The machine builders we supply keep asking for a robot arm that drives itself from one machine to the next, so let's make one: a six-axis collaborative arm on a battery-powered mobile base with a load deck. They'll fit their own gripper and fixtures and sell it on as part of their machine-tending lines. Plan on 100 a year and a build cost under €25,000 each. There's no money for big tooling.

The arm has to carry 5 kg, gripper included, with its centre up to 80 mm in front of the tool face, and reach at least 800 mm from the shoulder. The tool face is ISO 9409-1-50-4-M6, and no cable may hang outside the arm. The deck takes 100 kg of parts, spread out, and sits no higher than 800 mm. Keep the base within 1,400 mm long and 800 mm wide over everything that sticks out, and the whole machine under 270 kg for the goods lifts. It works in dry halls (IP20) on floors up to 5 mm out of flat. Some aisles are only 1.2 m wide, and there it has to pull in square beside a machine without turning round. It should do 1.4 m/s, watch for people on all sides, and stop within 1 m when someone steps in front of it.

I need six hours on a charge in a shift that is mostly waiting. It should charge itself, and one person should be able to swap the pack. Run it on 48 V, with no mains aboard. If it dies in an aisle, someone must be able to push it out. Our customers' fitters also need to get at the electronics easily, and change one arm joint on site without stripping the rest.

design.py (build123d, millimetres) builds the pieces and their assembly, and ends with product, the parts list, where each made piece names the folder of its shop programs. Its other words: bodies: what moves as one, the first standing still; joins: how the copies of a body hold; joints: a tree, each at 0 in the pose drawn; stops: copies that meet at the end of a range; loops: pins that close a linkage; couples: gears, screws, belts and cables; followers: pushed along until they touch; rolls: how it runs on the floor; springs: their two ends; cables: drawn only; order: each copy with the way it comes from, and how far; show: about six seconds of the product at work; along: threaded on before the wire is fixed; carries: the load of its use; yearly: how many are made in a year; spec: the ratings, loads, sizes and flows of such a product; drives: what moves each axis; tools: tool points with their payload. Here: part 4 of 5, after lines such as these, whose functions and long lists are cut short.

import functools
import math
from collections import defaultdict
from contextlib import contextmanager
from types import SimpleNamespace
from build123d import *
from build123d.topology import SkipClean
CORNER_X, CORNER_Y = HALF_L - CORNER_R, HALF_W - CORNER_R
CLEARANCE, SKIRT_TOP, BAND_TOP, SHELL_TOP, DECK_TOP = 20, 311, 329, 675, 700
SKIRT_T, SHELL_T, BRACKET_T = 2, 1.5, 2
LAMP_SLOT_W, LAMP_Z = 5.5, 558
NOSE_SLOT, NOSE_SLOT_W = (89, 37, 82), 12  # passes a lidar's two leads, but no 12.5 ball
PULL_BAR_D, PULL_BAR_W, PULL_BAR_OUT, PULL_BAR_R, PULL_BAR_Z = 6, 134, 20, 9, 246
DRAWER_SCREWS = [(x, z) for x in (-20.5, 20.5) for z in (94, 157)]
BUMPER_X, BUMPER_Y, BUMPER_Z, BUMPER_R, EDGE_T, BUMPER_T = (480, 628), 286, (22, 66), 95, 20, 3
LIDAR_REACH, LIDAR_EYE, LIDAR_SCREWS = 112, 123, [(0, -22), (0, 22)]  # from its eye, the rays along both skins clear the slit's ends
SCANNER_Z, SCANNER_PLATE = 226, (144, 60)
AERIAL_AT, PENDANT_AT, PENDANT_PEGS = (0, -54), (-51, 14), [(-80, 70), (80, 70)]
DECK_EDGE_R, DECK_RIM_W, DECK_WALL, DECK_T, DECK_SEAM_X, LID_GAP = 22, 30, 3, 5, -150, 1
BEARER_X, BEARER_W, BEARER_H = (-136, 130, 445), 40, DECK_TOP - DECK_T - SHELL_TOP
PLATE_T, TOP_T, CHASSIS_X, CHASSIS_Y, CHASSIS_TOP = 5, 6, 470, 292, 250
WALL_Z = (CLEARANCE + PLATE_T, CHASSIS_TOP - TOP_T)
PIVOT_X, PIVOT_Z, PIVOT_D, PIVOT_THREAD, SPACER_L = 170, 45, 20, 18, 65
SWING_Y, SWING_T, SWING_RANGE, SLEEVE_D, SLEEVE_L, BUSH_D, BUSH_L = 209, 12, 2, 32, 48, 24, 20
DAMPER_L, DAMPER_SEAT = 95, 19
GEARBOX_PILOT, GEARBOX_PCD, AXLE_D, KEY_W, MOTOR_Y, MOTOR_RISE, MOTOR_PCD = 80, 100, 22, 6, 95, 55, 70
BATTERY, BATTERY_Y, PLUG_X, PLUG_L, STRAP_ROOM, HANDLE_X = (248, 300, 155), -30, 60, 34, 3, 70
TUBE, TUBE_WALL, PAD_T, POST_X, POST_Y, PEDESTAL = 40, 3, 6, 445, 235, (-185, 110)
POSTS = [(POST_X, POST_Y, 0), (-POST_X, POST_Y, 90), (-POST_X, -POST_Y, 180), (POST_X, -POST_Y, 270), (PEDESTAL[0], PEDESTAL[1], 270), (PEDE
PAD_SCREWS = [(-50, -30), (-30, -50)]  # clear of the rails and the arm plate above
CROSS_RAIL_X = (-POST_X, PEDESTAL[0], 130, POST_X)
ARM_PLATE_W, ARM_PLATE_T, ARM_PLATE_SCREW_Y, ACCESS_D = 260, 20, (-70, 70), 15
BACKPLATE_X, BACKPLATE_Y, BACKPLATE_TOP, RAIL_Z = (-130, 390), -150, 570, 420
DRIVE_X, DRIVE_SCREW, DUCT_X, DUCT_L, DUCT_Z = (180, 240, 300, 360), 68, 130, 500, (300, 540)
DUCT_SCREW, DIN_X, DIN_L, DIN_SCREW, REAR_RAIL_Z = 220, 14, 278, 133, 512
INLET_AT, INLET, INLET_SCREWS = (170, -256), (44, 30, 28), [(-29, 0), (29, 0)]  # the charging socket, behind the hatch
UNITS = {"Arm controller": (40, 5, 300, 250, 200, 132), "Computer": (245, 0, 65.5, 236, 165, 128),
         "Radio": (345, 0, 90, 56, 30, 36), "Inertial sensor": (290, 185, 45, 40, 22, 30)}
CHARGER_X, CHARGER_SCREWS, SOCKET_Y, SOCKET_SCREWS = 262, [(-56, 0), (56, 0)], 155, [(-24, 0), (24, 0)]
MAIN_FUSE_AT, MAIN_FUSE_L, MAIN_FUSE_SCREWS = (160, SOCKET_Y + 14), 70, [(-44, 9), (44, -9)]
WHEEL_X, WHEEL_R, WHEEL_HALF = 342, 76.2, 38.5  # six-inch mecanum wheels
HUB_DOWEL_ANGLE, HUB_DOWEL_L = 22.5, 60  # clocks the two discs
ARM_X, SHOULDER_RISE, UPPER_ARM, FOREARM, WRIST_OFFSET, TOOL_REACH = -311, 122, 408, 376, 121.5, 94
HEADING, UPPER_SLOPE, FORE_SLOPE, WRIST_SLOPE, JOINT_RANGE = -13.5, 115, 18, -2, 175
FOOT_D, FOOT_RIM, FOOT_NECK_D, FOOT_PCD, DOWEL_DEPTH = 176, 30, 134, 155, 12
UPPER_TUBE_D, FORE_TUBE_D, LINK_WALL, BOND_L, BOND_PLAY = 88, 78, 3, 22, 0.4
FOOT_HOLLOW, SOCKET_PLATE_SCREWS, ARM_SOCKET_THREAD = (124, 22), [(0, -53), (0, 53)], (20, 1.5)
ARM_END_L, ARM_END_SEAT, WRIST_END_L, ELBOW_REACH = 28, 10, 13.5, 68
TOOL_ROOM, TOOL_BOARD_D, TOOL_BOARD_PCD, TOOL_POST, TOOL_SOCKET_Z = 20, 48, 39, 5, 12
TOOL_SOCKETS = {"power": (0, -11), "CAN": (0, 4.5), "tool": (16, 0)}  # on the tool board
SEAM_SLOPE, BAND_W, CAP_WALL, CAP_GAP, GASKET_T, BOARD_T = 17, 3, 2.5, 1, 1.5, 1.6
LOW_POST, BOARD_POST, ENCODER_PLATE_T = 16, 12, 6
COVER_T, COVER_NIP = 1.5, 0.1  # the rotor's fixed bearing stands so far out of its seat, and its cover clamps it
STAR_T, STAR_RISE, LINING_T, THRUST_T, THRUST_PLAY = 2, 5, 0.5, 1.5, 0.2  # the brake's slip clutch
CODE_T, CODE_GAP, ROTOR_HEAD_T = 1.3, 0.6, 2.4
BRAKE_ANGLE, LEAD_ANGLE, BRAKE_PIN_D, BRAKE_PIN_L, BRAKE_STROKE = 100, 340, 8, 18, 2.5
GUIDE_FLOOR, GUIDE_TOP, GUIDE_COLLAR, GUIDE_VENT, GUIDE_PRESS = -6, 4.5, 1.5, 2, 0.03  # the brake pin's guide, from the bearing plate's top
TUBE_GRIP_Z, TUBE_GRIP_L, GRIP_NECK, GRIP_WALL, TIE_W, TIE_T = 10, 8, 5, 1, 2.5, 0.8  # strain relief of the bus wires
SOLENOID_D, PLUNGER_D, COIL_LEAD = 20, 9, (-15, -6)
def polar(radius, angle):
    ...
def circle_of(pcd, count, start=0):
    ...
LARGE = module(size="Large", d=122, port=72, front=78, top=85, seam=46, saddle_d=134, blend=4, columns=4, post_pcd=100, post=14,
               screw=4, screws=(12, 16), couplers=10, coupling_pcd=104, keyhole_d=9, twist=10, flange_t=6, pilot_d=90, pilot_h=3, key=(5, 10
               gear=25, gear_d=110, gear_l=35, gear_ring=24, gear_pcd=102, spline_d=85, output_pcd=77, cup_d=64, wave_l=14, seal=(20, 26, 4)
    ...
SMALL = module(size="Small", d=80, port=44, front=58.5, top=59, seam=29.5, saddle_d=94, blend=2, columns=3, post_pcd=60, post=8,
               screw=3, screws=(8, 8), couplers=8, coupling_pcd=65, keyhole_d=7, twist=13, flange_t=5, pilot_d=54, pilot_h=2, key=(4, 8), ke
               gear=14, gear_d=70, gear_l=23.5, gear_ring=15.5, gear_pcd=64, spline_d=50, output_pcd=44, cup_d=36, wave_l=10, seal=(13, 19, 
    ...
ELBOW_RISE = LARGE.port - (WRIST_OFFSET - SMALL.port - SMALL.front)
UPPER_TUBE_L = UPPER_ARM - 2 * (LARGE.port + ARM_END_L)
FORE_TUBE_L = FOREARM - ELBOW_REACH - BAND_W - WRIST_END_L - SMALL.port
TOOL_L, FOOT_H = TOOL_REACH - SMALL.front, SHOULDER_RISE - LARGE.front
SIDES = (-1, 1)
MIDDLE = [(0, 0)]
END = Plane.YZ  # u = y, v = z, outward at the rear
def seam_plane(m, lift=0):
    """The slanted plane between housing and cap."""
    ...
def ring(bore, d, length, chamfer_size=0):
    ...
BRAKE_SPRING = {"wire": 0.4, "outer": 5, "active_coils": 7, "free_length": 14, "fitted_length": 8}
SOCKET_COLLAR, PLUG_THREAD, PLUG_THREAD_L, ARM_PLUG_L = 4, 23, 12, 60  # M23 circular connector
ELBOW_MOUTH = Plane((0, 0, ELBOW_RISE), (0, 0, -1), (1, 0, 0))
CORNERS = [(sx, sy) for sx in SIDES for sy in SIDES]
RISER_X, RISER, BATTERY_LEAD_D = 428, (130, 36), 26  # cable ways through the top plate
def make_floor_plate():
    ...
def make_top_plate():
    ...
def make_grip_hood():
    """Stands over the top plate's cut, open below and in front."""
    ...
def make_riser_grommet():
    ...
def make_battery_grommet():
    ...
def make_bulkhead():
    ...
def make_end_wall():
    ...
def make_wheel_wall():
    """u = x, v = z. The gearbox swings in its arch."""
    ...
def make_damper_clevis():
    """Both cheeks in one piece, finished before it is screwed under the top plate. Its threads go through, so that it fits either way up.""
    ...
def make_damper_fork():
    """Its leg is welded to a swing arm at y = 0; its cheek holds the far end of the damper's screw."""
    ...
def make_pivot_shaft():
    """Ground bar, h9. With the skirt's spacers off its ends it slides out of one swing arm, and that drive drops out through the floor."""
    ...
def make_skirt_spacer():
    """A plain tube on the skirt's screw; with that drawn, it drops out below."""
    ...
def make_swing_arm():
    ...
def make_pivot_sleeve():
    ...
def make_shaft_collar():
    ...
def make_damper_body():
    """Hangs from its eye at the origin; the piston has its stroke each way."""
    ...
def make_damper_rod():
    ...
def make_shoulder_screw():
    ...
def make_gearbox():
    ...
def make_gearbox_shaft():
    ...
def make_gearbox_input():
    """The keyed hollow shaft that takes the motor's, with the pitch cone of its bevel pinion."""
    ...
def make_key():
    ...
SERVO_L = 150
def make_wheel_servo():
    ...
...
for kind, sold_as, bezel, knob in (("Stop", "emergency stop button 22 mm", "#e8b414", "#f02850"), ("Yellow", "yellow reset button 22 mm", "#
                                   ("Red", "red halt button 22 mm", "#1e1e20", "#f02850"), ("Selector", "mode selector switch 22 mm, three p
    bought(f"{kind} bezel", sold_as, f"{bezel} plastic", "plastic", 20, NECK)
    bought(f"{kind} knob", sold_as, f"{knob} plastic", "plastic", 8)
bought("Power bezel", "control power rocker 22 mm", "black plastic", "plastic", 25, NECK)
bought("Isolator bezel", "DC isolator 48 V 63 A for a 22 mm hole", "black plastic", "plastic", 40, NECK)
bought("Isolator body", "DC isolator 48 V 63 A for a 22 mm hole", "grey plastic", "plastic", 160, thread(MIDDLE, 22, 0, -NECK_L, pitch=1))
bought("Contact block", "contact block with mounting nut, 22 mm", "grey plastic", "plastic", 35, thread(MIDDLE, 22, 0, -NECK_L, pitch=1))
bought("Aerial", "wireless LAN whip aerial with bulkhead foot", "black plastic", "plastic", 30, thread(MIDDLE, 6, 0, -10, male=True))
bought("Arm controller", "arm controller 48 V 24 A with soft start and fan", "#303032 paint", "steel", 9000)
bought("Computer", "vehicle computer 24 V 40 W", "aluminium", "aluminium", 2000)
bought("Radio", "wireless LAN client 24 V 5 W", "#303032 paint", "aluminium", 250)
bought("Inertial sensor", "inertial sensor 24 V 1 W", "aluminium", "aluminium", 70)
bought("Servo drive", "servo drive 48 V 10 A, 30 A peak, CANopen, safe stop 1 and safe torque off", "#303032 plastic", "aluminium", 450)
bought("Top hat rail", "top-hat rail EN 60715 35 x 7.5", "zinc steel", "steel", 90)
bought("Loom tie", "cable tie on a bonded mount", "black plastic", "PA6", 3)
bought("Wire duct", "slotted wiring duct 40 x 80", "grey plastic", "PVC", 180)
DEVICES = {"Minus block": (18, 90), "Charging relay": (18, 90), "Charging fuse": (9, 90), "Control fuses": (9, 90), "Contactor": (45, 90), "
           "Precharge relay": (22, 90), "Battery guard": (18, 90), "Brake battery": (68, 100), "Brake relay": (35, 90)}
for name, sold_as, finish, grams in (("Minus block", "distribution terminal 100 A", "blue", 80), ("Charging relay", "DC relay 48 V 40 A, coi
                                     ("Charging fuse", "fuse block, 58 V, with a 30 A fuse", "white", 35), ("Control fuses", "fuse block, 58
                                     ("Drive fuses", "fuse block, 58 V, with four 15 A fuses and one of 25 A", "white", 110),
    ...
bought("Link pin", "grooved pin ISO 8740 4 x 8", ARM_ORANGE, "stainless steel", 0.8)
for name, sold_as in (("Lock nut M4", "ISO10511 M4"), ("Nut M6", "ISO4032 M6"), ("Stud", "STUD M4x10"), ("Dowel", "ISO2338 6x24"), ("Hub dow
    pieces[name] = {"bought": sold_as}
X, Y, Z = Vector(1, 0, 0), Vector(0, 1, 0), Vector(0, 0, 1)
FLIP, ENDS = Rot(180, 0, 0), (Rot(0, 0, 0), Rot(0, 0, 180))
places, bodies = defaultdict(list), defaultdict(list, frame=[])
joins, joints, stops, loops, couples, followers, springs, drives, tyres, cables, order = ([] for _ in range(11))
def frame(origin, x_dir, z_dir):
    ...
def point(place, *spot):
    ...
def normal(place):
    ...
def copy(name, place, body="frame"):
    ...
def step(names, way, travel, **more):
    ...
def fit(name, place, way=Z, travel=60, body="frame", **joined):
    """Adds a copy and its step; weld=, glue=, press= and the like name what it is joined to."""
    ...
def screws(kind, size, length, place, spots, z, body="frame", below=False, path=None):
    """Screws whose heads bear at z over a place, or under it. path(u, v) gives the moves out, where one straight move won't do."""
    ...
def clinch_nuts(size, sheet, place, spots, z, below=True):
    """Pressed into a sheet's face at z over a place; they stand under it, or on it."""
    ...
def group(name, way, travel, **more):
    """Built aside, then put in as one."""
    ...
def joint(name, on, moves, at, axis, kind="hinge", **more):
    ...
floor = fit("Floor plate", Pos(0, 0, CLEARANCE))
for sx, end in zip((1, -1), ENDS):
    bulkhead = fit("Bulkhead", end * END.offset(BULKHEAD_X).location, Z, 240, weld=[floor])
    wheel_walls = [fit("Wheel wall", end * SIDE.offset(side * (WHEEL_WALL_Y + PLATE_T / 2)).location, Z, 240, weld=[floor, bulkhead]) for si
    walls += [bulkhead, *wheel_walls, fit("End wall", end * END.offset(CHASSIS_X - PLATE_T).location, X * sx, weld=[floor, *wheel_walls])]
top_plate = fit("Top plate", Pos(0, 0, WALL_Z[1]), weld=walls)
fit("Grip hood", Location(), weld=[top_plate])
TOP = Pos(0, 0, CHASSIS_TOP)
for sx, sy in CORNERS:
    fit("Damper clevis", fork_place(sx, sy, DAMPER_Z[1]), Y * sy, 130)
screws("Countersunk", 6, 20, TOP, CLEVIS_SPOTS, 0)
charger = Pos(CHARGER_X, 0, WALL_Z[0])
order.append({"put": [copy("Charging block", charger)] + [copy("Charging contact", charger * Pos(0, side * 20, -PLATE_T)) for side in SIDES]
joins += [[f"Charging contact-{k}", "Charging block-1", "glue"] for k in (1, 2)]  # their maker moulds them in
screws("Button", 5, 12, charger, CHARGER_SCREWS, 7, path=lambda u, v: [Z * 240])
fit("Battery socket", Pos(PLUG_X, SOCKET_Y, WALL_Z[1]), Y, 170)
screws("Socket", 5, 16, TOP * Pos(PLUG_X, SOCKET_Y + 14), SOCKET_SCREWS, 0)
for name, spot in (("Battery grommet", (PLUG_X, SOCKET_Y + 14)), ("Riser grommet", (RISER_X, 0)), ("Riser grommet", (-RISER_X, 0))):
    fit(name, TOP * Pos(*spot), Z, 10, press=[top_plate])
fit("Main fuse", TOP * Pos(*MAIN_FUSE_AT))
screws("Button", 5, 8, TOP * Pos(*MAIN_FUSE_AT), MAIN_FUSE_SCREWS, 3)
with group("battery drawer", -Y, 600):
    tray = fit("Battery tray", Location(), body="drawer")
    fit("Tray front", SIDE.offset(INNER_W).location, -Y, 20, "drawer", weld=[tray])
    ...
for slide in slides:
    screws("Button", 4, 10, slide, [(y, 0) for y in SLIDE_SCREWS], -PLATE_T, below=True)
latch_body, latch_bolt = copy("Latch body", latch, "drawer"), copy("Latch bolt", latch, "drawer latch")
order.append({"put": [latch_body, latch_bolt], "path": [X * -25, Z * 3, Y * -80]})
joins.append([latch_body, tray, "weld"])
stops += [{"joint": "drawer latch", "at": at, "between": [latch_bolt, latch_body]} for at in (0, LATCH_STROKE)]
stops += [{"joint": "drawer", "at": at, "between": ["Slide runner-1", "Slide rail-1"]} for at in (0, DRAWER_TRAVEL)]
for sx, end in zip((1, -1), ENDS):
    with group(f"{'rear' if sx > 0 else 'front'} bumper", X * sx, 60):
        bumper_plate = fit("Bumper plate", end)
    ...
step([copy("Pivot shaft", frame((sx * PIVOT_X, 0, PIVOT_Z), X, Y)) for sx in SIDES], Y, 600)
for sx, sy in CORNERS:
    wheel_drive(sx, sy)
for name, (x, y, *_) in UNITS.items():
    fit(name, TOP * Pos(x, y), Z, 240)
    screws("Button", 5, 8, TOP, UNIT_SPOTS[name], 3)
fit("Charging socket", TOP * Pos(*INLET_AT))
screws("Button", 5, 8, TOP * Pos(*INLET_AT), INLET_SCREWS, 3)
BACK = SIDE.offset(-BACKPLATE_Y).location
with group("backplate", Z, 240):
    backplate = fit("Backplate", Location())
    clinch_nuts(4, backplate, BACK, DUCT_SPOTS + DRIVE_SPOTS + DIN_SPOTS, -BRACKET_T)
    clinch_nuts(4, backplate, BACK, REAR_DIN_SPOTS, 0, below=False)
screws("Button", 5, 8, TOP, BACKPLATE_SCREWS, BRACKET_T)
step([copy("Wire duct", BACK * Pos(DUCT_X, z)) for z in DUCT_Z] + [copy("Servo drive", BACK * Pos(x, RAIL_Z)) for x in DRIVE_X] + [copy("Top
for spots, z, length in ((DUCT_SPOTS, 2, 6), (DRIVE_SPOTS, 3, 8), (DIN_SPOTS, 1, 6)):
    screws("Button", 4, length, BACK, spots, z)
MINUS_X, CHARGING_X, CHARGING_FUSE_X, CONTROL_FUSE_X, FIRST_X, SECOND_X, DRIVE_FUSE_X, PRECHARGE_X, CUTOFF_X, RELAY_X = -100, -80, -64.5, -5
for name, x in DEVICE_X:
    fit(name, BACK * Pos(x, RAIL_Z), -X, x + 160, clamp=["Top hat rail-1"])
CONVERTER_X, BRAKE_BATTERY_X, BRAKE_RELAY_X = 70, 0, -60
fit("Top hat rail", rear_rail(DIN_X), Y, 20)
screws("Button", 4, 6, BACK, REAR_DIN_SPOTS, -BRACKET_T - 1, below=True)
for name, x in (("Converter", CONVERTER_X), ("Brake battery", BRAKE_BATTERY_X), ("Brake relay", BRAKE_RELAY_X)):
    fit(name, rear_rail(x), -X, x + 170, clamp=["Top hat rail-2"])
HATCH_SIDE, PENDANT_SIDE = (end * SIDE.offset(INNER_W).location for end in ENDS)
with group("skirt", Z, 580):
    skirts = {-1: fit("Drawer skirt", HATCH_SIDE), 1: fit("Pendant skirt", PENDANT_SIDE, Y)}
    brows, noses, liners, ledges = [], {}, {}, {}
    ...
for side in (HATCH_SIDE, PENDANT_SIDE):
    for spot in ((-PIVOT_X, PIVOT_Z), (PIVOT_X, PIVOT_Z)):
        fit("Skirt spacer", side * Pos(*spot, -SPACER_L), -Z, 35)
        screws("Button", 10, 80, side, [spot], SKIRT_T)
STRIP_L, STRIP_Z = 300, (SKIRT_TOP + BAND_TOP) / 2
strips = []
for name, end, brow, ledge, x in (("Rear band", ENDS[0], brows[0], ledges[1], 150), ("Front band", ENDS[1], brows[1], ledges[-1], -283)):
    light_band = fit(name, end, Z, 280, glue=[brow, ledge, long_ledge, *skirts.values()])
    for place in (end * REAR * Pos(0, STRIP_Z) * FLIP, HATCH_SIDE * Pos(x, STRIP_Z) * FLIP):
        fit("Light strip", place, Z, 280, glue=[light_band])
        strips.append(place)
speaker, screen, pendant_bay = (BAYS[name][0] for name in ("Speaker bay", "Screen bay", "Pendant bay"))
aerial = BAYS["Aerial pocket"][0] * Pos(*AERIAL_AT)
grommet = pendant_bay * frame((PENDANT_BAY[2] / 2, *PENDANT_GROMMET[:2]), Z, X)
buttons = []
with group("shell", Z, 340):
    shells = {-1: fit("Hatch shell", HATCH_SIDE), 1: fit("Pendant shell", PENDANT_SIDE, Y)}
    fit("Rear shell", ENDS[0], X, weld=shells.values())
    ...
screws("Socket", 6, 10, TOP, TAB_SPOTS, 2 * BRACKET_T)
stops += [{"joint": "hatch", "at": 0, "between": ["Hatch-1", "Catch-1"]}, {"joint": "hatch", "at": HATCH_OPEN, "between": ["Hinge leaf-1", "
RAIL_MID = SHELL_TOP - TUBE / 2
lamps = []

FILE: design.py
with group("upper frame", Z, 440):
    rails = {sy: fit("Long rail", frame((0, sy * POST_Y, RAIL_MID), -Y, X), Y * sy) for sy in SIDES}
    cross_rails = [fit("Cross rail", frame((x, 0, RAIL_MID), X, Y), Z, weld=rails.values()) for x in CROSS_RAIL_X]
    for x, y, turn in POSTS:
        sx, sy, in_corner = math.copysign(1, x), math.copysign(1, y), abs(y) == POST_Y
        post = fit("Post", Pos(x, y, CHASSIS_TOP + PAD_T + POST_L / 2), -Z, weld=[rails[sy] if in_corner else cross_rails[1]])
        fit("Post pad", TOP * Pos(x, y) * Rot(0, 0, turn), -Z, weld=[post])
        if in_corner:
            bracket = frame((x - sx * 10, y + sy * TUBE / 2, LAMP_Z), X * sx, Z * (sx * sy))
            clinch_nuts(5, fit("Lamp bracket", bracket, Y * sy, weld=[post]), bracket * LAMP_PLANE.location, MIDDLE, 0)
            lamps.append(bracket * LAMP_PLANE.offset(BRACKET_T).location)
    fit("Backplate fork", END.offset(CROSS_RAIL_X[2] - 15).location * Pos(BACKPLATE_Y + BRACKET_T / 2, 0), -Z, 20, weld=[cross_rails[2]])
    for x, y in DECK_SCREWS:
        fit("Rivet nut", Pos(x, y, SHELL_TOP) * FLIP, Z, 20, crimp=[rails[math.copysign(1, y)]])
    for rail, x in zip(cross_rails[1:3], CROSS_RAIL_X[1:3]):
        fit("Loom tie", Pos(x - 2.5, BACKPLATE_Y - 40.5, SHELL_TOP - TUBE), -Z, 20, glue=[rail])
    for lamp in lamps:
        fit("Corner lamp", lamp, normal(lamp), 20)
    fit("Arm plate", Pos(ARM_X, 0, SHELL_TOP))
    screws("Socket", 8, 16, Location(), [(x, y) for x in CROSS_RAIL_X[:2] for y in ARM_PLATE_SCREW_Y], SHELL_TOP - TUBE_WALL, below=True, path=lambda u, v: [Z * -60])
for x, y, turn in POSTS:
    screws("Socket", 6, 12, TOP * Pos(x, y) * Rot(0, 0, turn), PAD_SCREWS, PAD_T, path=lambda u, v: [Z * 460])
with group("deck", Z, 60):  # TIG welded; the rim's seams are ground flush
    rim, bearers = Pos(0, 0, SHELL_TOP), {}
    panel = fit("Deck", Pos(0, 0, DECK_TOP))
    sides = {sy: fit("Deck side", rim * frame((0, sy * DECK_W, 0), Y * sy, X * sy), Y * sy, 30, weld=[panel]) for sy in SIDES}
    for sx in SIDES:
        corners = [fit("Deck corner", rim * frame((sx * CORNER_X, sy * CORNER_Y, 0), (sx + sy, sy - sx, 0), Z), -Z, 40, weld=[sides[sy]]) for sy in SIDES]
        fit("Deck end", rim * frame((sx * DECK_L, 0, 0), X * sx, Y * -sx), -Z, 40, weld=corners)
    for x in BEARER_X:
        bearers[x] = fit("Deck bearer", frame((x, 0, SHELL_TOP + BEARER_H / 2), X, -Y), -Z, 30, weld=sides.values())
    for x, y in LID_SCREWS:
        fit("Rivet nut", Pos(x, y, SHELL_TOP + BEARER_H) * FLIP, Z, 25, crimp=[bearers[x]])
screws("Socket", 6, 20, Location(), DECK_SCREWS, SHELL_TOP + DECK_WALL, path=lambda u, v: [Z * 50])
fit("Deck lid", Pos(0, 0, DECK_TOP))
screws("Countersunk", 6, 20, Location(), LID_SCREWS, DECK_TOP)

# ---------------------------------------------------------------- the arm's axes
AHEAD = X.rotate(Axis.Z, HEADING)
ASIDE = AHEAD.cross(Z)
UPPER, FORE, WRIST, HAND = (AHEAD * polar(1, slope)[0] + Z * polar(1, slope)[1] for slope in (UPPER_SLOPE, FORE_SLOPE, WRIST_SLOPE, WRIST_SLOPE - 90))
FOOT = frame((ARM_X, 0, SHELL_TOP + ARM_PLATE_T), ASIDE, Z)
J1 = FOOT * Pos(0, 0, SHOULDER_RISE)
J2 = frame(J1.position + ASIDE * (LARGE.port + LARGE.front), UPPER, ASIDE)
J3 = frame(J2.position + UPPER * UPPER_ARM, -UPPER, ASIDE)
ELBOW = frame(J3.position - ASIDE * LARGE.front, FORE, -ASIDE)
J4 = frame(point(ELBOW, FOREARM, 0, ELBOW_RISE), -FORE, -ASIDE)
J5 = frame(J4.position + ASIDE * (SMALL.front + SMALL.port), -ASIDE, -WRIST)
J6 = frame(J5.position + WRIST * (SMALL.front + SMALL.port), -WRIST, -HAND)
TOOL = frame(J6.position + HAND * SMALL.front, WRIST - ASIDE * 1.5, HAND)


def port(m, place):
    return place * END.offset(m.port).location


def bearing(number, place, inner_body, outer_body, way, travel):
    return step([copy(f"Bearing {number} inner", place, inner_body), copy(f"Bearing {number} outer", place, outer_body)], way, travel)


couplings, modules = [], []


def coupling_band(m, face, flange, body):
    """The band on a flange's rim, which also keeps the keys in. Gives the coupling."""
    fit(f"{m.size} band", face, -normal(face), 10, body, press=[flange])
    return m, face, body


def coupling_keys(m, face, body):
    """Pushed in from the side, with the rubber band turned back. They clock the coupling, bar the twist back, and bear the brake's torque with 120 MPa."""
    for angle in m.key_angles:
        seat = face * Rot(0, 0, angle) * END.offset(m.key_r).location
        fit(f"{m.size} coupling key", seat, normal(seat), 25, body)


def coupling_screws(m, face, body):
    """They stand half a turn loose for the twist. Once the keys are in, and before the sliding ring goes on,
    an open-ended torque spanner tightens them through the gap: M4 to 2.4 N m, M3 to 1 N m."""
    screws("Hex", m.screw, 2 * m.flange_t, face, m.coupling, m.flange_t, body)


def arm_end_keys(face):
    """No twist is needed here, so the keys are laid in first."""
    step([copy("Large coupling key", face * Rot(0, 0, angle) * END.offset(LARGE.key_r).location, "upper arm") for angle in LARGE.key_angles], normal(face), 10)


def arm_end_screws(face):
    screws("Socket", 4, 16, face, LARGE.coupling, ARM_END_SEAT, "upper arm", path=lambda u, v: [normal(face) * 90, point(face, u, v, 0) - face.position])


def link_pins(tube, place, d, length, body):
    """Driven in flush while the glue is wet."""
    for z in (BOND_L / 2, length - BOND_L / 2):
        for end in ENDS:
            seat = place * end * Pos(0, 0, z) * END.offset(d / 2).location * FLIP
            fit("Link pin", seat, -normal(seat), 12, body, press=[tube])


def twist(m, flange, way):
    return {"turn": {"at": flange.position, "axis": normal(flange), "angle": way * m.twist}}


def joint_module(axis, m, at, case, output, clock, case_moves=False):
    """Builds a module at its place. Its housing belongs to the body case, its flange to the body output, with its x along clock. Gives its coupling."""
    up, out_at, rotor, brake, plunger = normal(at), frame(at.position, clock, normal(at)), f"{axis} rotor", f"{axis} brake pin", f"{axis} plunger"
    level, named = lambda z, x=0, y=0: at * Pos(x, y, z), lambda word: f"{m.size} {word}"
    shell = fit(named("housing"), at, body=case)
    front_inner, front_outer = bearing(m.bearing_name, level(m.fixed_z), rotor, case, -up, m.gear_l + 5)
    fit(named("bearing cover"), level(m.fixed_z - COVER_T), -up, m.gear_l, case)
    screws("Socket", m.cover_screw, m.cover_screw + 3, at, m.cover_screws, m.fixed_z - COVER_T, case, below=True)
    coils = fit(named("stator"), level(m.stack_z), up, m.d, case, glue=[shell])
    with group(rotor, up, m.d + 30):
        shaft = fit(named("rotor shaft"), at, body=rotor, press=[front_inner])
        magnets = fit(named("rotor"), level(m.stack_z), up, 60, rotor, glue=[shaft])
        rear_inner, _ = bearing(m.bearing_name, level(m.plate_z), rotor, case, up, 25)
    fit(named("wave spring"), level(m.plate_z + m.bearing[2]), up, 60, case)
    with group(f"{axis} bearing plate", up, 60):
        carrier = fit(named("bearing plate"), level(m.plate_z), body=case, press=[shell])
        fit(named("pin guide"), level(m.plate_top, *m.brake), up, 15, case, press=[carrier])
    screws("Socket", m.screw, 6 * m.screw - 8, at, m.plate_screws, m.plate_top, case)
    fit(named("rotor sleeve"), level(m.wave_z + m.wave_l), -up, m.gear_l + 5, rotor)
    hat, spline, wave = step([copy(named("flexspline"), at, case), copy(named("circular spline"), out_at, output), copy(named("wave generator"), level(m.wave_z), rotor)], -up, m.gear_l + 5)
    screws("Socket", m.screw, 10 * m.screw - 10, at, m.gear_screws, m.gear_seat - m.gear_ring, case, below=True)
    face = out_at * Pos(0, 0, -m.front)
    with group(f"{axis} flange", -up, 15):
        flange = fit(named("output flange"), face, body=output)
        fit(named("rotor seal"), face * Pos(0, 0, m.seal_z), up, 10, output, press=[flange])
    screws("Socket", m.screw, 4 * m.screw - 4, face, m.output_screws, m.screw + 0.5 - m.pilot_h, output, below=True)
    tube = fit(named("output tube"), out_at, -up, m.d + 20, output)
    screws("Socket", 2, 5, face, m.tube_screws, 2.2 - m.pilot_h, output, below=True)
    coupling = coupling_band(m, face, flange, output)
    couplings.append(coupling)

    def lined_washer(which, back):
        with group(f"{axis} {which} washer", up, 50):
            washer = fit(named("thrust washer"), back, body=rotor)
            return fit(named("lining"), back * Pos(0, 0, THRUST_T), normal(back), 5, rotor, glue=[washer])

    fit(named("clutch washer"), level(m.spring_z - m.backing[1]), up, 50, rotor)
    fit(named("clutch spring"), level(m.spring_z), up, 50, rotor)
    lining = lined_washer("lower", level(m.thrust_z))
    star = fit(named("brake star"), level(m.star_z) * Rot(0, 0, BRAKE_ANGLE + 30), up, 50, f"{axis} star")
    lined_washer("upper", level(m.clip_z) * FLIP)
    fit(named("circlip"), level(m.clip_z), up, 50, rotor, snap=[shaft])
    fit(named("rotor code disc"), level(m.code_z), up, 50, rotor, glue=[shaft])
    # The brake is drawn released, with its solenoid on
    pocket = level(m.plate_top + GUIDE_FLOOR, *m.brake)
    coil, brake_pin = fit("Brake spring", pocket, up, 60, case), fit("Brake pin", pocket, up, 60, brake)
    step([copy(f"Standoff {LOW_POST}x5", level(m.plate_top, *spot), case) for spot in m.posts], up, 50)
    with group(f"{axis} encoders", up, 50):
        plate = fit(named("encoder plate"), level(m.encoder_z), body=case)
        tail_inner, tail_outer = bearing(m.tail_name, level(m.encoder_top - m.tail[2]), output, case, up, 10)
        fit("Rotor read head", level(m.encoder_z - ROTOR_HEAD_T, -m.head_r), -up, 10, case)
        fit("Output read head", level(m.encoder_top, -m.head_r), up, 10, case)
        screws("Socket", 2, 12, at, m.head_screws, m.encoder_top + 4, case)
        solenoid = step([copy("Solenoid", level(m.encoder_z, *m.brake), case), copy("Plunger", pocket * Pos(0, 0, BRAKE_PIN_L), plunger)], up, 20)
    fit(named("output code ring"), level(m.encoder_top + 0.5), up, 30, output, glue=[tube])
    fit(named("lead sleeve"), level(m.plate_z, *m.lead), up, 40, case, press=[plate])
    fit("Encoder lead sleeve", level(m.encoder_z, *m.head_lead), up, 15, case, press=[plate])
    step([copy(f"Standoff {BOARD_POST}x10", level(m.encoder_top, *spot), case) for spot in m.posts], up, 40)
    with group(f"{axis} board", up, 20):  # its four bus wires are tied in first, and go down the output tube with it
        board = fit(named("drive board"), level(m.board_z), body=case)
        grip = fit(named("board grip"), level(m.board_z), up, 10, case, press=[board])
        fit(named("grip tie"), level(m.board_z - GRIP_NECK + 0.3), -up, 5, case, clamp=[grip])
    step([copy(f"Standoff {m.post}x6", level(m.board_z + BOARD_T, *spot), case) for spot in m.posts], up, 20)
    fit(named("tube grip"), face * Pos(0, 0, TUBE_GRIP_Z), -up, 25, output, press=[tube])
    modules.append((m, at, case, output))

    joins.extend([a, b, "press"] for a, b in ((front_outer, shell), (rear_inner, shaft), (wave, shaft), (tail_inner, tube), (tail_outer, plate)))
    joint(axis, *((output, case) if case_moves else (case, output)), face.position, up, range=[-JOINT_RANGE - POSE[axis], JOINT_RANGE - POSE[axis]])
    joint(rotor, case, rotor, at.position, up)
    joint(f"{axis} star", rotor, f"{axis} star", point(at, 0, 0, m.star_z), up, holds_by=[lining, star])  # slips only in an emergency stop
    for body in (plunger, brake):
        joint(body, case, body, pocket.position, up, "slide", range=[0, BRAKE_STROKE])
    followers.append({"joint": brake, "between": [brake_pin, solenoid[1]], "toward": 1})
    couples.append({"follows": rotor, "drive": axis, "ratio": -101 if case_moves else 101, "between": [wave, hat if case_moves else spline], "unit": True})
    stops.extend({"joint": plunger, "at": end, "between": solenoid[::-1]} for end in (0, BRAKE_STROKE))
    springs.append({"copy": coil, "from": [case, pocket.position], "to": [brake, point(pocket, 0, 0, BRAKE_SPRING["fitted_length"])]})
    drives.append({"joint": axis, "by": [coils, magnets], "rated": m.rated, "peak": m.peak, "speed": m.speed, "brake": True})
    drives.append({"joint": plunger, "by": solenoid, "rated": 3, "peak": 5, "speed": 100})
    return coupling


POSE = {"J1": HEADING, "J2": UPPER_SLOPE - 90, "J3": FORE_SLOPE - UPPER_SLOPE, "J4": FORE_SLOPE - WRIST_SLOPE, "J5": -90, "J6": 0}

step([copy("Dowel", FOOT * Pos(x, y, -14)) for x, y in circle_of(FOOT_PCD, 2)], Z, 30)
joins += [[f"Dowel-{k}", "Arm plate-1", "press"] for k in (1, 2)]
arm_socket = FOOT * Pos(0, 0, FOOT_HOLLOW[1] - PLATE_T) * FLIP
arm_plug = arm_socket * Pos(0, 0, SOCKET_COLLAR + 1)
with group("foot", Z, 80):
    fit("Foot", FOOT)
    fit("Socket plate", arm_socket * FLIP, -Z, 30)
    screws("Socket", 4, 12, arm_socket, SOCKET_PLATE_SCREWS, 0)
    fit("Arm socket", arm_socket, -Z, 30)
    fit("Arm plug", arm_plug, -Z, 30)  # its cable has slack enough to unplug it under the lifted foot
screws("Socket", 8, 35, FOOT, circle_of(FOOT_PCD, 4, 45), FOOT_RIM - 9)
coupling_screws(LARGE, FOOT * Pos(0, 0, FOOT_H), "frame")
with group("J1", Z, 30, **twist(LARGE, J1, -1)):
    coupling = joint_module("J1", LARGE, J1, "shoulder", "frame", ASIDE, case_moves=True)
    coupling_screws(LARGE, port(LARGE, J1), "shoulder")
coupling_keys(*coupling)
with group("J2", ASIDE, 40, **twist(LARGE, J2, -1)):
    coupling = joint_module("J2", LARGE, J2, "upper arm", "shoulder", AHEAD, case_moves=True)
coupling_keys(*coupling)
arm_ends = (port(LARGE, J2), port(LARGE, J3))
arm_end_keys(arm_ends[0])
with group("upper link", UPPER, 40):
    upper_tube = fit("Upper tube", arm_ends[0] * Pos(0, 0, ARM_END_L), body="upper arm")
    for place in arm_ends:
        coupling_band(LARGE, place, fit("Arm end", place, -normal(place), 30, "upper arm", glue=[upper_tube]), "upper arm")
    link_pins(upper_tube, *places["Upper tube"], UPPER_TUBE_D, UPPER_TUBE_L, "upper arm")
arm_end_screws(arm_ends[0])
with group("J3", UPPER, 40):
    elbow_coupling = joint_module("J3", LARGE, J3, "upper arm", "forearm", FORE)
    arm_end_keys(arm_ends[1])
arm_end_screws(arm_ends[1])
wrist_end = port(SMALL, J4)
with group("fore link", -ASIDE, 40, **twist(LARGE, J3, 1)):
    elbow = fit("Elbow", ELBOW, body="forearm")
    fit("Small band", ELBOW * ELBOW_MOUTH.offset(ELBOW_REACH).location, FORE, 30, "forearm", press=[elbow])
    fore_tube = fit("Fore tube", wrist_end * Pos(0, 0, WRIST_END_L), FORE, 30, "forearm", glue=[elbow])
    coupling = coupling_band(SMALL, wrist_end, fit("Wrist end", wrist_end, FORE, 30, "forearm", glue=[fore_tube]), "forearm")
    couplings.append(coupling)
    link_pins(fore_tube, *places["Fore tube"], FORE_TUBE_D, FORE_TUBE_L, "forearm")
    coupling_screws(LARGE, ELBOW * FLIP, "forearm")
coupling_keys(*elbow_coupling)
for axis, at, case, output, clock, flange in (("J4", J4, "forearm", "wrist 1", HAND, wrist_end), ("J5", J5, "wrist 1", "wrist 2", ASIDE, J4), ("J6", J6, "wrist 2", "tool", Plane(TOOL).x_dir, J5)):
    with group(axis, -normal(flange), 30, **twist(SMALL, flange, 1)):
        before, coupling = coupling, joint_module(axis, SMALL, at, case, output, clock)
        coupling_screws(SMALL, port(SMALL, at), case)
    coupling_keys(*before)
tool_board = TOOL * Pos(0, 0, TOOL_ROOM - TOOL_POST) * FLIP
tool_socket = TOOL * END.offset(SMALL.d / 2 - 4).location * Pos(0, TOOL_SOCKET_Z)
with group("tool end", HAND, 30, **twist(SMALL, J6, 1)):
    fit("Tool end", TOOL, body="tool")
    fit("Tool socket", tool_socket, normal(tool_socket), 15, "tool")
    step([copy(f"Standoff {TOOL_POST}x5", tool_board * Pos(x, y, -TOOL_POST), "tool") for x, y in circle_of(TOOL_BOARD_PCD, 2, 90)], -HAND, 30)
    fit("Tool board", tool_board, -HAND, 20, "tool")
    screws("Button", 3, 5, tool_board, circle_of(TOOL_BOARD_PCD, 2, 90), BOARD_T, "tool")
    coupling_screws(SMALL, TOOL * FLIP, "tool")
coupling_keys(*coupling)

for m, at, case, _ in modules:  # the caps go on when the bus is wired
    fit(f"{m.size} cap gasket", at * seam_plane(m).location * Rot(0, 0, 90), normal(at), 70, case)
    fit(f"{m.size} cap", at, normal(at), 60, case)
    screws("Button", 3, 8, at, m.posts, m.cap_seat + 3, case, path=lambda u, v: [normal(at) * 40])
for m, face, body in couplings:
    order.append({"put": [copy(f"{m.size} sliding ring", face * Pos(0, 0, BAND_W), body)], "in_place": "opened"})

for size, finish in (("M8x35", "zinc steel"), ("M5x16", ARM_ORANGE), ("M3x6", ARM_ORANGE), ("M10x80", GREY), ("M4x6", GREY)):  # on the hubs, rollers, loudspeaker, skirt and drawer
    pieces[f"Button screw {size}"]["finish"] = finish

with group("drawer front", -Y, 30):
    drawer_front = fit("Drawer front", HATCH_SIDE, body="drawer")
    fit("Pull bar", HATCH_SIDE * Pos(0, PULL_BAR_Z), Y, 20, "drawer", weld=[drawer_front])
screws("Button", 4, 6, HATCH_SIDE, DRAWER_SCREWS, SKIRT_T, "drawer")
pendant = pendant_bay * Pos(*PENDANT_AT, 4)
order.append({"put": [copy("Pendant", pendant), copy("Pendant glass", pendant * Pos(0, 0, PENDANT_T - 3)), copy("Pendant stop", pendant * Pos(*PENDANT_STOP, PENDANT_T))],
              "path": [Z * PENDANT_DROP, Y * 110]})
joins += [["Pendant-1", peg, "rests"] for peg in pegs]

# ================================================================ wiring
RED_WIRE, BLACK_WIRE, GREY_WIRE, ORANGE_WIRE, GREEN_WIRE = "red plastic", "black plastic", "grey plastic", "#f08020 plastic", "#30a050 plastic"
TWIN, CAN_CABLE = (RED_WIRE, BLACK_WIRE), "#8040a0 plastic"
BEND = 3.3  # a bend's radius, in cable diameters


def run(place, *spots, body="frame"):
    return [(body, point(place, *spot)) for spot in spots]


def cable(d, finish, course):
    """A cable along (body, point), with every corner rounded."""
    course = [b for a, b in zip([None] + course, course) if a is None or (a[1] - b[1]).length > 0.01]
    ways = [(b[1] - a[1]).normalized() for a, b in zip(course, course[1:])]
    through = [[*course[0], ways[0]]]
    for (body, corner), before, after in zip(course[1:], ways, ways[1:]):
        leg = BEND * d * math.tan(math.radians(before.get_angle(after)) / 2)
        for spot, way in ((corner - before * leg, before), (corner + after * leg, after)):
            if (spot - through[-1][1]).dot(way) > 0.3:
                through.append([body, spot, way])
    cables.append({"d": d, "finish": finish, "through": through + [[*course[-1], ways[-1]]]})


# ---------------------------------------------------------------- in the vehicle
HERE = Location()
DEVICE_TOP, DEVICE_FOOT, DRIVE_TOP, DRIVE_FOOT = RAIL_Z + DEVICE_H / 2, RAIL_Z - DEVICE_H / 2, RAIL_Z + DRIVE_H / 2, RAIL_Z - DRIVE_H / 2
REAR_TOP, REAR_Y = REAR_RAIL_Z + DEVICE_H / 2, BACKPLATE_Y + BRACKET_T
SAFETY_IN, SAFETY_OUT = RELAY_X - 3, RELAY_X + 13  # terminals that lie under slots of the duct
CONTROLLER_FACE = UNITS["Arm controller"][0] - UNITS["Arm controller"][2] / 2
COMPUTER_X, COMPUTER_HALF, COMPUTER_TOP = UNITS["Computer"][0], UNITS["Computer"][2] / 2, CHASSIS_TOP + UNITS["Computer"][4]
lanes = [(j, i, BACKPLATE_Y - 16 - 7 * j, SHELL_TOP - TUBE - 6 - 7 * i) for j in range(8) for i in range(7)]  # the loom over the upper duct


def loom(d, finish, course, x=None, z=DEVICE_TOP, across=None):
    """Rises into the next free lane of the loom, and drops to a terminal at x, or else to the computer; across is the y of a terminal
    behind the backplate. TWIN is a red and a black wire side by side."""
    (j, i, y, level), last = lanes.pop(0), course[-1][1]
    if x is None:
        x, across, z = COMPUTER_X + 8 * (i - 3) + 4, 30 * (j - 3), COMPUTER_TOP
    end = [(x, y, z)] if across is None else [(x, across, level), (x, across, z)]
    course = course + run(HERE, (last.X, last.Y, level), (last.X, y, level), (x, y, level), *end)
    for colour, aside in zip(TWIN, (-d / 2, d / 2)) if finish == TWIN else [(finish, 0)]:
        shifts = [Vector(aside, aside, aside)] * len(course)
        for k, inner in ((0, 1), (-1, -2)):  # the ends stay on their terminals' faces
            way = (course[k][1] - course[inner][1]).normalized()
            shifts[k] = shifts[k] - way * way.dot(shifts[k])
        cable(d, colour, [(body, spot + shift) for (body, spot), shift in zip(course, shifts)])


def terminal(x, z=DEVICE_TOP):
    """On the backplate, under the next free lane."""
    return run(HERE, (x, lanes[0][2], z))


def jumper(d, finish, start, end, way):
    """A short loop between two terminals on one face."""
    start, end, out = Vector(start), Vector(end), way * (BEND * d + 8)
    cable(d, finish, run(HERE, start, start + out, end + out, end))


_, isolator = buttons[-1]
(x, y), z = MAIN_FUSE_AT, CHASSIS_TOP + 18

cable(6, RED_WIRE, run(HERE, (PLUG_X + 5, y, WALL_Z[1]), (PLUG_X + 5, y, z), (x - MAIN_FUSE_L / 2, y, z)))
cable(6, RED_WIRE, run(HERE, (x + MAIN_FUSE_L / 2, y, z), (x + 70, y, z), (x + 70, y, isolator.position.Z - 7)) + run(isolator, (0, -7, y - isolator.position.Y), (0, -7, -SHELL_T - BLOCK_L)))
loom(6, RED_WIRE, run(isolator, (8, 7, -SHELL_T - BLOCK_L), (8, 7, -75)), FIRST_X - 12)
loom(6, BLACK_WIRE, run(HERE, (PLUG_X - 5, y, WALL_Z[1])), MINUS_X - 3)
loom(5, RED_WIRE, run(HERE, (x + MAIN_FUSE_L / 2 - 10, y, CHASSIS_TOP + 28)), CHARGING_FUSE_X + 2)
loom(3, CAN_CABLE, run(HERE, (PLUG_X, y - 6, WALL_Z[1])))
for finish, y, x in ((RED_WIRE, -20, CHARGING_X), (BLACK_WIRE, 20, MINUS_X + 3.5)):
    loom(5, finish, run(charger, (0, y, 22), (0, y, 60), (RISER_X - CHARGER_X - 10, y, 60)), x)
for d, finish, way, ends in ((6, RED_WIRE, -Z, ((FIRST_X, 30), (SECOND_X, 30))), (6, RED_WIRE, Z, ((SECOND_X - 8, 30), (DRIVE_FUSE_X, 30))),
                             (5, RED_WIRE, Z, ((FIRST_X + 10, 40), (CONTROL_FUSE_X - 2, 40))), (5, RED_WIRE, -Z, ((CHARGING_FUSE_X, 25), (CHARGING_X, 56))),
                             (3, RED_WIRE, -Z, ((CONTROL_FUSE_X, 72), (CUTOFF_X, 72))), (3, BLACK_WIRE, Z, ((MINUS_X, 72), (CUTOFF_X - 5, 72))),
                             (2.5, RED_WIRE, -Z, ((SECOND_X + 12, 62), (PRECHARGE_X, 62))), (2.5, RED_WIRE, Z, ((SECOND_X + 12, 62), (PRECHARGE_X, 62)))):
    jumper(d, finish, *[(x, BACKPLATE_Y - out, RAIL_Z + way.Z * DEVICE_H / 2) for x, out in ends], way)
for k, (finish, source) in enumerate(((RED_WIRE, DRIVE_FUSE_X + 7), (BLACK_WIRE, MINUS_X))):
    level, across = DUCT_Z[0] - 12 + 6 * k, BACKPLATE_X[0] - 10 - 8 * k
    for n, x in enumerate(DRIVE_X):
        y = BACKPLATE_Y - 16 - 8 * n - 4 * k
        cable(3.5, finish, run(HERE, (source, y, DEVICE_FOOT), (source, y, level), (x - 20 * k, y, level), (x - 20 * k, y, DRIVE_FOOT)))
    y = BACKPLATE_Y - 52
    cable(4.5, finish, run(HERE, (source, y, DEVICE_FOOT), (source, y, level), (across, y, level), (across, -80, level), (CONTROLLER_FACE, -80, level)))
    for x, z in ((FIRST_X, RAIL_Z + 5 * k + 9), (PRECHARGE_X, RAIL_Z + 5 * k - 2), (SECOND_X, RAIL_Z + 5 * k - 13)):
        cable(2, finish, run(BACK, (RELAY_X - 12, z, 100), (RELAY_X - 12, z, 112), (x, z, 112), (x, z, 90)))
    x, y, z, end = INLET_AT[0] + 16 * k - 8, BACKPLATE_Y - 70 + 7 * k, CHASSIS_TOP + 14, (CHARGING_FUSE_X + 2, MINUS_X)[k]
    cable(5, finish, run(HERE, (x, INLET_AT[1] + INLET[1] / 2, z), (x, y, z), (end, y, z), (end, y, DEVICE_FOOT)))
    x, y, z = COMPUTER_X - 28, 12 + 6 * k, REAR_RAIL_Z + 6 * k
    cable(2.5, finish, run(HERE, (CONVERTER_X, REAR_Y + DEVICES["Converter"][1], z), (CONVERTER_X, y, z), (x, y, z), (x, y, COMPUTER_TOP)))
    for start, end, out in ((CONVERTER_X - 10, BRAKE_BATTERY_X + 20, 58), (BRAKE_BATTERY_X - 20, BRAKE_RELAY_X + 10, 58), (CONVERTER_X - 10, BRAKE_RELAY_X + 10, 68)):
        jumper(2, finish, (start, REAR_Y + out + 4 * k, REAR_TOP), (end, REAR_Y + out + 4 * k, REAR_TOP), Z)
# The feedback loop, from the safety relay through the three mirror contacts and back
for z, (start, high), (end, low) in ((20, (RELAY_X - 12, 100), (FIRST_X, 90)), (-19, (FIRST_X, 90), (SECOND_X - 8, 90)),
                                     (-19, (SECOND_X + 8, 90), (PRECHARGE_X - 5, 90)), (-19, (PRECHARGE_X + 5, 90), (RELAY_X - 12, 100))):
    cable(2, "white plastic", run(BACK * Pos(0, RAIL_Z + z), (start, 0, high), (start, 0, 112), (end, 0, 112), (end, 0, low)))
for before, x in zip((RELAY_X, *DRIVE_X), DRIVE_X):
    jumper(4, "yellow plastic", (before + 12, BACKPLATE_Y - 100, RAIL_Z - 15), (x - 15, BACKPLATE_Y - 100, RAIL_Z - 15), -Y)
    if before != RELAY_X:
        jumper(4, CAN_CABLE, (before + 15, BACKPLATE_Y - 100, RAIL_Z + 35), (x - 15, BACKPLATE_Y - 100, RAIL_Z + 35), -Y)
loom(4, CAN_CABLE, terminal(DRIVE_X[0] - 17, DRIVE_TOP))
loom(2.5, TWIN, terminal(CUTOFF_X + 5), CONVERTER_X + 10, REAR_TOP, REAR_Y + 20)
loom(4, "blue plastic", terminal(SAFETY_OUT + 4))


def motor_lead(sx, sy, aside):
    """Out of a wheel motor, with slack for its swing arm."""
    swing = f"{'rear' if sx > 0 else 'front'} {'right' if sy > 0 else 'left'} swing"
    x, y, top = sx * DRIVE_X[-1], sy * MOTOR_Y + aside, WHEEL_R + MOTOR_RISE + SERVO_L
    return run(HERE, (x, y, top), (x, y, top + 30), body=swing) + run(HERE, (x + sx * 45, y, top + 100), (x, y, top + 170))


for (sx, sy), x in zip(CORNERS, DRIVE_X):
    loom(6.5, ORANGE_WIRE, motor_lead(sx, sy, 12), x, DRIVE_TOP)
    loom(5, GREEN_WIRE, motor_lead(sx, sy, -12), x - 20 * (x != sx * DRIVE_X[-1]), DRIVE_TOP)
for k, (kind, place) in enumerate(buttons[:-1]):
    end = {"Stop": SAFETY_IN, "Selector": SAFETY_IN, "Yellow": SAFETY_OUT, "Power": CUTOFF_X}.get(kind)
    loom(4, GREY_WIRE, run(place, (0, 0, -SHELL_T - BLOCK_L), (0, 0, -128 - 6 * k)), end)
for end in ENDS:
    for side, finish, x in ((-1, "yellow plastic", SAFETY_IN - 3), (1, BLACK_WIRE, None)):  # the safe outputs and field inputs; the data
        level = end * Pos(0, 0, NOSE_SLOT[0] + 3 * side)
        lidar_lead = run(level * Pos(CORNER_X, -CORNER_Y) * Rot(0, 0, -45), (LIDAR_REACH - 34, 0, 0))
        loom(5, finish, lidar_lead + run(level, (CORNER_X + 25, -CORNER_Y - 25), (CORNER_X + 25, 3 * side - 40), (RISER_X, 3 * side - 40)), x)
        loom(5, finish, run(end, (CORNER_X + SKIRT_T + BRACKET_T, 3 * side, SCANNER_Z), (RISER_X, 3 * side, SCANNER_Z)), x)
    (x, y), z = EDGE_LEAD, sum(BUMPER_Z) / 2
    loom(4, GREY_WIRE, run(end, (BUMPER_X[1] - EDGE_T, y, z), (x, y, z), (x, y, 100), (RISER_X, y, 100)), SAFETY_IN + 2)
for lamp in lamps:
    aside = 22 if lamp.position.X * lamp.position.Y * Plane(lamp).x_dir.Z > 0 else -22
    loom(1.4, TWIN, run(lamp, (0, aside, 0), (0, aside, -140)))
for strip in strips:
    lead = strip * Pos(STRIP_L / 2 - 10, 0, 2)
    loom(1.4, TWIN, run(lead, (0, 0, 0), (0, 0, 11)) + run(Pos(0, 0, -12) * lead, (0, 0, 11), (0, 0, 33)) if abs(strip.position.Y) > 1 else run(lead, (0, 0, 0), (0, 0, 32)))
loom(4, GREY_WIRE, run(speaker, (0, 10, -28), (0, 10, -50)))
loom(5, GREY_WIRE, run(screen, (20, 0, -32), (20, 0, -60)))
imu, radio = (TOP * Pos(*UNITS[name][:2], UNITS[name][4]) for name in ("Inertial sensor", "Radio"))
cable(4, GREY_WIRE, run(imu, (14, 16, 0), (14, 16, 110)) + run(Pos(0, 110, imu.position.Z + 110), (imu.position.X + 14, 0), (COMPUTER_X + COMPUTER_HALF, 0)))
loom(5, "yellow plastic", run(HERE, (CONTROLLER_FACE, -60, 420), (CONTROLLER_FACE - 30, -60, 420)), SAFETY_OUT)
loom(1.4, TWIN, terminal(CHARGING_X))
cable(5, "blue plastic", run(radio, (0, 24, 0), (0, 24, 30), (COMPUTER_X + COMPUTER_HALF - radio.position.X, 24, 30)))
cable(5, "blue plastic", run(HERE, (COMPUTER_X - COMPUTER_HALF, -30, 350), (CONTROLLER_FACE + UNITS["Arm controller"][2], -30, 350)))
loom(3, BLACK_WIRE, run(aerial, (0, 0, -10), (0, 0, -28)), radio.position.X - 20, radio.position.Z, -24)
loom(2.5, TWIN, terminal(SAFETY_IN), CONVERTER_X + 10, REAR_TOP, REAR_Y + 40)
loom(4, "yellow plastic", terminal(SAFETY_OUT), BRAKE_RELAY_X + 8, REAR_TOP, REAR_Y + 20)
loom(4, GREY_WIRE, run(dict(buttons)["Selector"], (-8, 0, -SHELL_T - BLOCK_L), (-8, 0, -134)), BRAKE_BATTERY_X, REAR_TOP, REAR_Y + 20)
for k, corner in enumerate(CORNERS):
    loom(4, BLACK_WIRE, motor_lead(*corner, 0), BRAKE_RELAY_X - 8, REAR_TOP, REAR_Y + 20 + 12 * k)
cable(10, ORANGE_WIRE, run(arm_plug, (0, 0, ARM_PLUG_L)) + run(HERE, (ARM_X, 0, 600), (ARM_X - 70, 0, 480), (ARM_X - 70, 0, 360), (CONTROLLER_FACE, 0, 360)))
sleeve = pendant * SLEEVE_PLANE.location
cable(7, BLACK_WIRE, run(sleeve, (0, 0, 72), (0, 0, 90)) + run(grommet, (0, 0, -45), (0, 0, 35))
      + run(Pos(0, 0, grommet.position.Z), (grommet.position.X - 35, 165), (CONTROLLER_FACE - 35, 165), (CONTROLLER_FACE - 35, 70), (CONTROLLER_FACE, 70)))

# ---------------------------------------------------------------- in the arm
# The bus: colour, socket, pole, and the wire's quarter in the bundle. Pole -1 is pin 1 of every socket: plus for red, CAN high for white
BUS = ((RED_WIRE, "power", -1, (1, -1)), (BLACK_WIRE, "power", 1, (1, 1)), ("white plastic", "CAN", -1, (-1, -1)), ("blue plastic", "CAN", 1, (-1, 1)))


def pole(m, socket, k):
    """The k-th pole from a socket's middle."""
    x, y, pitch, turn = m.sockets[socket]
    return x + polar(k * pitch, turn)[0], y + polar(k * pitch, turn)[1]


def bus_wire(finish, kind, side, quarter):
    """One wire from board to board. It leaves each board by the hollow shaft or by the side port."""
    def off_board(m, socket, x, y):
        """Up out of a CAN plug, or level out of a screw terminal's mouth, to where it turns down."""
        (u, v), (_, _, pitch, turn), top = pole(m, socket, side / 2), m.sockets[socket], m.board_z + BOARD_T
        if kind == "CAN":
            return (u, v, top), (u, v, top + m.loop), (x, y, top + m.loop)
        return Vector(u, v, top + pitch) + polar(pitch, turn - 90), (x, y, top + pitch)

    def through_shaft(m, at, case, output, outlet="tube"):
        u, v = (k * (m.wire + 0.1) / 2 for k in (quarter[0], -quarter[1]))
        return run(at, *off_board(m, f"{outlet} {kind}", u, v), body=case) + run(at, (u, v, 8 - m.front), body=output)

    def through_port(m, at, case, _):
        u, v = (k * (m.wire + 0.1) / 2 for k in (-quarter[0], quarter[1]))
        channel = m.room_d / 2 + m.wire + 1
        return run(at, *off_board(m, "port " + kind, m.rise + u, v), (m.rise + u, v, m.encoder_top - 3), (channel + u, v, m.plate_top - 1), (channel + u, v, u), (m.port + 6, v, u), body=case)

    heavy, light = (LARGE.wire, SMALL.wire) if kind == "power" else (1.2, 1.2)
    u, v = (2 * k for k in quarter)
    j1, j2, j3, j4, j5, j6 = modules
    cable(heavy, finish, through_shaft(*j1) + run(arm_socket, (u, v, -PLATE_T - 2)))
    cable(heavy, finish, through_port(*j1)[:-1] + through_shaft(*j2)[::-1])
    cable(heavy, finish, through_port(*j2) + through_port(*j3)[::-1])
    cable(light, finish, through_shaft(*j3, "wrist" if kind == "power" else "tube") + run(ELBOW, (u, -v, 20), (40, -v, ELBOW_RISE - u), body="forearm") + through_port(*j4)[::-1])
    cable(light, finish, through_shaft(*j4) + through_port(*j5)[-2::-1])
    cable(light, finish, through_shaft(*j5) + through_port(*j6)[-2::-1])
    x, y = TOOL_SOCKETS[kind]
    pitch = SMALL.terminal
    last = [(x + side, y, z) for z in (9, BOARD_T)] if kind == "CAN" else [(x - side * pitch / 2, v, BOARD_T + pitch) for v in (0, y + pitch)]
    cable(light, finish, through_shaft(*j6) + run(tool_board, *last, body="tool"))


for wire in BUS:
    bus_wire(*wire)
for m, at, case, _ in modules:
    for k, finish in enumerate(("brown plastic", "yellow plastic", "blue plastic")):  # they lie level under the board, and enter their plug from the side
        (u, v, _), (x, y), z = Vector(m.lead) + Vector(polar(0.45 * m.wire, 90 + 120 * k)), pole(m, "motor", k - 1), m.board_z - 3.5
        mouth = y + m.motor_plug
        cable(0.75 * m.wire, finish, run(at, (u, v, m.stack_z + m.stack + m.winding), (u, v, z), (x, mouth + (4 - 0.4 * k) * m.wire, z), (x, mouth, z), (x, y, z), body=case))
    for k, finish in enumerate((RED_WIRE, BLACK_WIRE)):
        end, middle = Vector(*pole(m, "brake", k - 0.5), m.encoder_top + 1.5), Vector(*m.brake, m.encoder_top + 1.5)
        cable(0.8, finish, run(at, middle + (end - middle).normalized() * SOLENOID_D / 2, end, (end.X, end.Y, m.board_z), body=case))
    for socket, z in (("rotor encoder", m.encoder_z), ("output encoder", m.encoder_top + 4)):
        cable(2.4, GREY_WIRE, run(at, (*pole(m, socket, 0), z), (*pole(m, socket, 0), m.board_z), body=case))
x, y = TOOL_SOCKETS["tool"]
cable(1.6, GREY_WIRE, run(tool_socket, (0, -2.8, -9), body="tool") + run(tool_board, (x + 5, y, TOOL_ROOM - TOOL_POST - TOOL_SOCKET_Z + 2.8), (x, y, BOARD_T), body="tool"))


def copies(name, piece):
    return [place * piece for place in places[name]]


if __name__ == "__main__":
    assembly = Compound(children=[
        *copies("Floor plate", make_floor_plate()),  # Floor plate
        *copies("Bulkhead", make_bulkhead()),  # Bulkhead
        *copies("Wheel wall", make_wheel_wall()),  # Wheel wall
        *copies("End wall", make_end_wall()),  # End wall
        *copies("Top plate", make_top_plate()),  # Top plate
        *copies("Grip hood", make_grip_hood()),  # Grip hood
        *copies("Damper clevis", make_damper_clevis()),  # Damper clevis
        *copies("Damper fork", make_damper_fork()),  # Damper fork
        *copies("Charging block", make_charging_block()),  # Charging block
        *copies("Charging contact", slab(76, 24, 3, 2)),  # Charging contact
        *copies("Battery socket", make_battery_socket()),  # Battery socket
        *copies("Battery grommet", make_battery_grommet()),  # Battery grommet
        *copies("Riser grommet", make_riser_grommet()),  # Riser grommet
        *copies("Main fuse", make_main_fuse()),  # Main fuse
        *copies("Charging socket", make_charging_socket()),  # Charging socket
        *copies("Battery tray", make_battery_tray()),  # Battery tray
        *copies("Tray front", make_tray_front()),  # Tray front
        *copies("Grip shelf", make_grip_shelf()),  # Grip shelf
        *copies("Battery key", make_battery_key()),  # Battery key
        *copies("Clinch nut M4", clinch_nut(4, 7.9, 2)),  # Clinch nut M4
        *copies("Slide rail", make_slide_rail()),  # Slide rail
        *copies("Slide runner", make_slide_runner()),  # Slide runner
        *copies("Battery", make_battery()),  # Battery
        *copies("Battery pad", slab(30, 260, STRAP_ROOM + 1)),  # Battery pad
        *copies("Battery strap", make_battery_strap()),  # Battery strap
        *copies("Latch body", make_latch_body()),  # Latch body
        *copies("Latch bolt", make_latch_bolt()),  # Latch bolt
        *copies("Bumper plate", make_bumper_plate()),  # Bumper plate
        *copies("Bumper rail", make_bumper_rail()),  # Bumper rail
        *copies("Lead grommet", make_lead_grommet()),  # Lead grommet
        *copies("Switch edge", make_switch_edge()),  # Switch edge
        *copies("Pivot shaft", make_pivot_shaft()),  # Pivot shaft
        *copies("Swing arm", make_swing_arm()),  # Swing arm
        *copies("Pivot sleeve", make_pivot_sleeve()),  # Pivot sleeve
        *copies("Pivot bush", ring(PIVOT_D + 0.03, BUSH_D + 0.05, BUSH_L)),  # Pivot bush
        *copies("Gearbox", make_gearbox()),  # Gearbox
        *copies("Gearbox input", make_gearbox_input()),  # Gearbox input
        *copies("Gearbox shaft", make_gearbox_shaft()),  # Gearbox shaft
        *copies("Shaft collar", make_shaft_collar()),  # Shaft collar
        *copies("Set screw", set_screw(6, 8)),  # Set screw
        *copies("Skirt spacer", make_skirt_spacer()),  # Skirt spacer
        *copies("Damper body", make_damper_body()),  # Damper body
        *copies("Damper rod", make_damper_rod()),  # Damper rod
        *copies("Damper spring", ring(24, 36, DAMPER_L - 2 * DAMPER_SEAT)),  # Damper spring
        *copies("Shoulder screw", make_shoulder_screw()),  # Shoulder screw
        *copies("Wheel servo", make_wheel_servo()),  # Wheel servo
        *copies("Servo rotor", make_servo_rotor()),  # Servo rotor
        *copies("Key", make_key()),  # Key
        *copies("Wheel hub", make_wheel_hub()),  # Wheel hub
        *copies("Hub dowel", pin(6, HUB_DOWEL_L)),  # Hub dowel
        *copies("Right wheel disc", make_right_wheel_disc()),  # Right wheel disc
        *copies("Roller", make_roller()),  # Roller
        *copies("Roller pin", make_roller_pin()),  # Roller pin
        *copies("Hub washer", make_hub_washer()),  # Hub washer
        *copies("Left wheel disc", make_left_wheel_disc()),  # Left wheel disc
        *copies("Arm controller", cased_unit("Arm controller")),  # Arm controller
        *copies("Computer", cased_unit("Computer")),  # Computer
        *copies("Radio", cased_unit("Radio")),  # Radio
        *copies("Inertial sensor", cased_unit("Inertial sensor")),  # Inertial sensor
        *copies("Backplate", make_backplate()),  # Backplate
        *copies("Wire duct", make_wire_duct()),  # Wire duct
        *copies("Servo drive", make_servo_drive()),  # Servo drive
        *copies("Top hat rail", make_top_hat_rail()),  # Top hat rail
        *copies("Safety relay", rail_device(*DEVICES["Safety relay"])),  # Safety relay
        *copies("Converter", rail_device(*DEVICES["Converter"])),  # Converter
        *copies("Brake battery", rail_device(*DEVICES["Brake battery"])),  # Brake battery
        *copies("Brake relay", rail_device(*DEVICES["Brake relay"])),  # Brake relay
        *copies("Battery guard", rail_device(*DEVICES["Battery guard"])),  # Battery guard
        *copies("Precharge relay", rail_device(*DEVICES["Precharge relay"])),  # Precharge relay
        *copies("Drive fuses", rail_device(*DEVICES["Drive fuses"])),  # Drive fuses
        *copies("Contactor", rail_device(*DEVICES["Contactor"])),  # Contactor
        *copies("Control fuses", rail_device(*DEVICES["Control fuses"])),  # Control fuses
        *copies("Charging fuse", rail_device(*DEVICES["Charging fuse"])),  # Charging fuse
        *copies("Charging relay", rail_device(*DEVICES["Charging relay"])),  # Charging relay
        *copies("Minus block", rail_device(*DEVICES["Minus block"])),  # Minus block
        *copies("Drawer skirt", make_drawer_skirt()),  # Drawer skirt
        *copies("Pendant skirt", make_pendant_skirt()),  # Pendant skirt
        *copies("Skirt nose", make_skirt_nose()),  # Skirt nose
        *copies("Recess liner", make_recess_liner()),  # Recess liner
        *copies("Skirt brow", make_skirt_brow()),  # Skirt brow
        *copies("End ledge", make_end_ledge()),  # End ledge
        *copies("Long ledge", make_long_ledge()),  # Long ledge
        *copies("Short ledge", make_short_ledge()),  # Short ledge
        *copies("Skirt tab", make_skirt_tab()),  # Skirt tab
        *copies("Guard wall", make_guard_wall()),  # Guard wall
        *copies("Guard floor", make_guard_floor()),  # Guard floor
        *copies("Guard lid", make_guard_lid()),  # Guard lid
        *copies("Lidar", make_lidar()),  # Lidar
        *copies("Vent plate", make_vent_plate()),  # Vent plate
        *copies("Stud", pin(4, 10)),  # Stud
        *copies("Lock nut M4", lock_nut(4, 7, 3.2, 5)),  # Lock nut M4
        *copies("Scanner plate", make_scanner_plate()),  # Scanner plate
        *copies("Scanner", make_scanner()),  # Scanner
        *copies("Scanner window", make_scanner_window()),  # Scanner window
        *copies("Rear band", make_rear_band()),  # Rear band
        *copies("Light strip", slab(STRIP_L, 10, 2)),  # Light strip
        *copies("Front band", make_front_band()),  # Front band
        *copies("Hatch shell", make_hatch_shell()),  # Hatch shell
        *copies("Pendant shell", make_pendant_shell()),  # Pendant shell
        *copies("Rear shell", make_rear_shell()),  # Rear shell
        *copies("Front shell", make_front_shell()),  # Front shell
        *copies("Front panel", make_front_panel()),  # Front panel
        *copies("Aerial pocket", make_aerial_pocket()),  # Aerial pocket
        *copies("Rear panel", make_rear_panel()),  # Rear panel
        *copies("Pendant bay", make_pendant_bay()),  # Pendant bay
        *copies("Speaker bay", make_speaker_bay()),  # Speaker bay
        *copies("Screen bay", make_screen_bay()),  # Screen bay
        *copies("Shell leg", make_shell_leg()),  # Shell leg
        *copies("Hatch sill", make_hatch_sill()),  # Hatch sill
        *copies("Hinge base", make_hinge_base()),  # Hinge base
        *copies("Hinge leaf", make_hinge_leaf()),  # Hinge leaf
        *copies("Hatch", make_hatch()),  # Hatch
        *copies("Catch", make_catch()),  # Catch
        *copies("Shell rim", make_shell_rim()),  # Shell rim
        *copies("Clinch nut M3", clinch_nut(3, 6.3, 1.5)),  # Clinch nut M3
        *copies("Front button plate", make_front_button_plate()),  # Front button plate
        *copies("Rear button plate", make_rear_button_plate()),  # Rear button plate
        *copies("Stop bezel", make_stop_bezel()),  # Stop bezel
        *copies("Stop knob", mushroom(42, 9)),  # Stop knob
        *copies("Contact block", switch_block(30)),  # Contact block
        *copies("Selector bezel", make_button_bezel()),  # Selector bezel
        *copies("Selector knob", make_selector_knob()),  # Selector knob
        *copies("Yellow bezel", make_button_bezel()),  # Yellow bezel
        *copies("Yellow knob", make_button_cap()),  # Yellow knob
        *copies("Power bezel", square_switch(30, 30, True)),  # Power bezel
        *copies("Red bezel", make_button_bezel()),  # Red bezel
        *copies("Red knob", make_button_cap()),  # Red knob
        *copies("Isolator bezel", square_switch(46, 48, False)),  # Isolator bezel
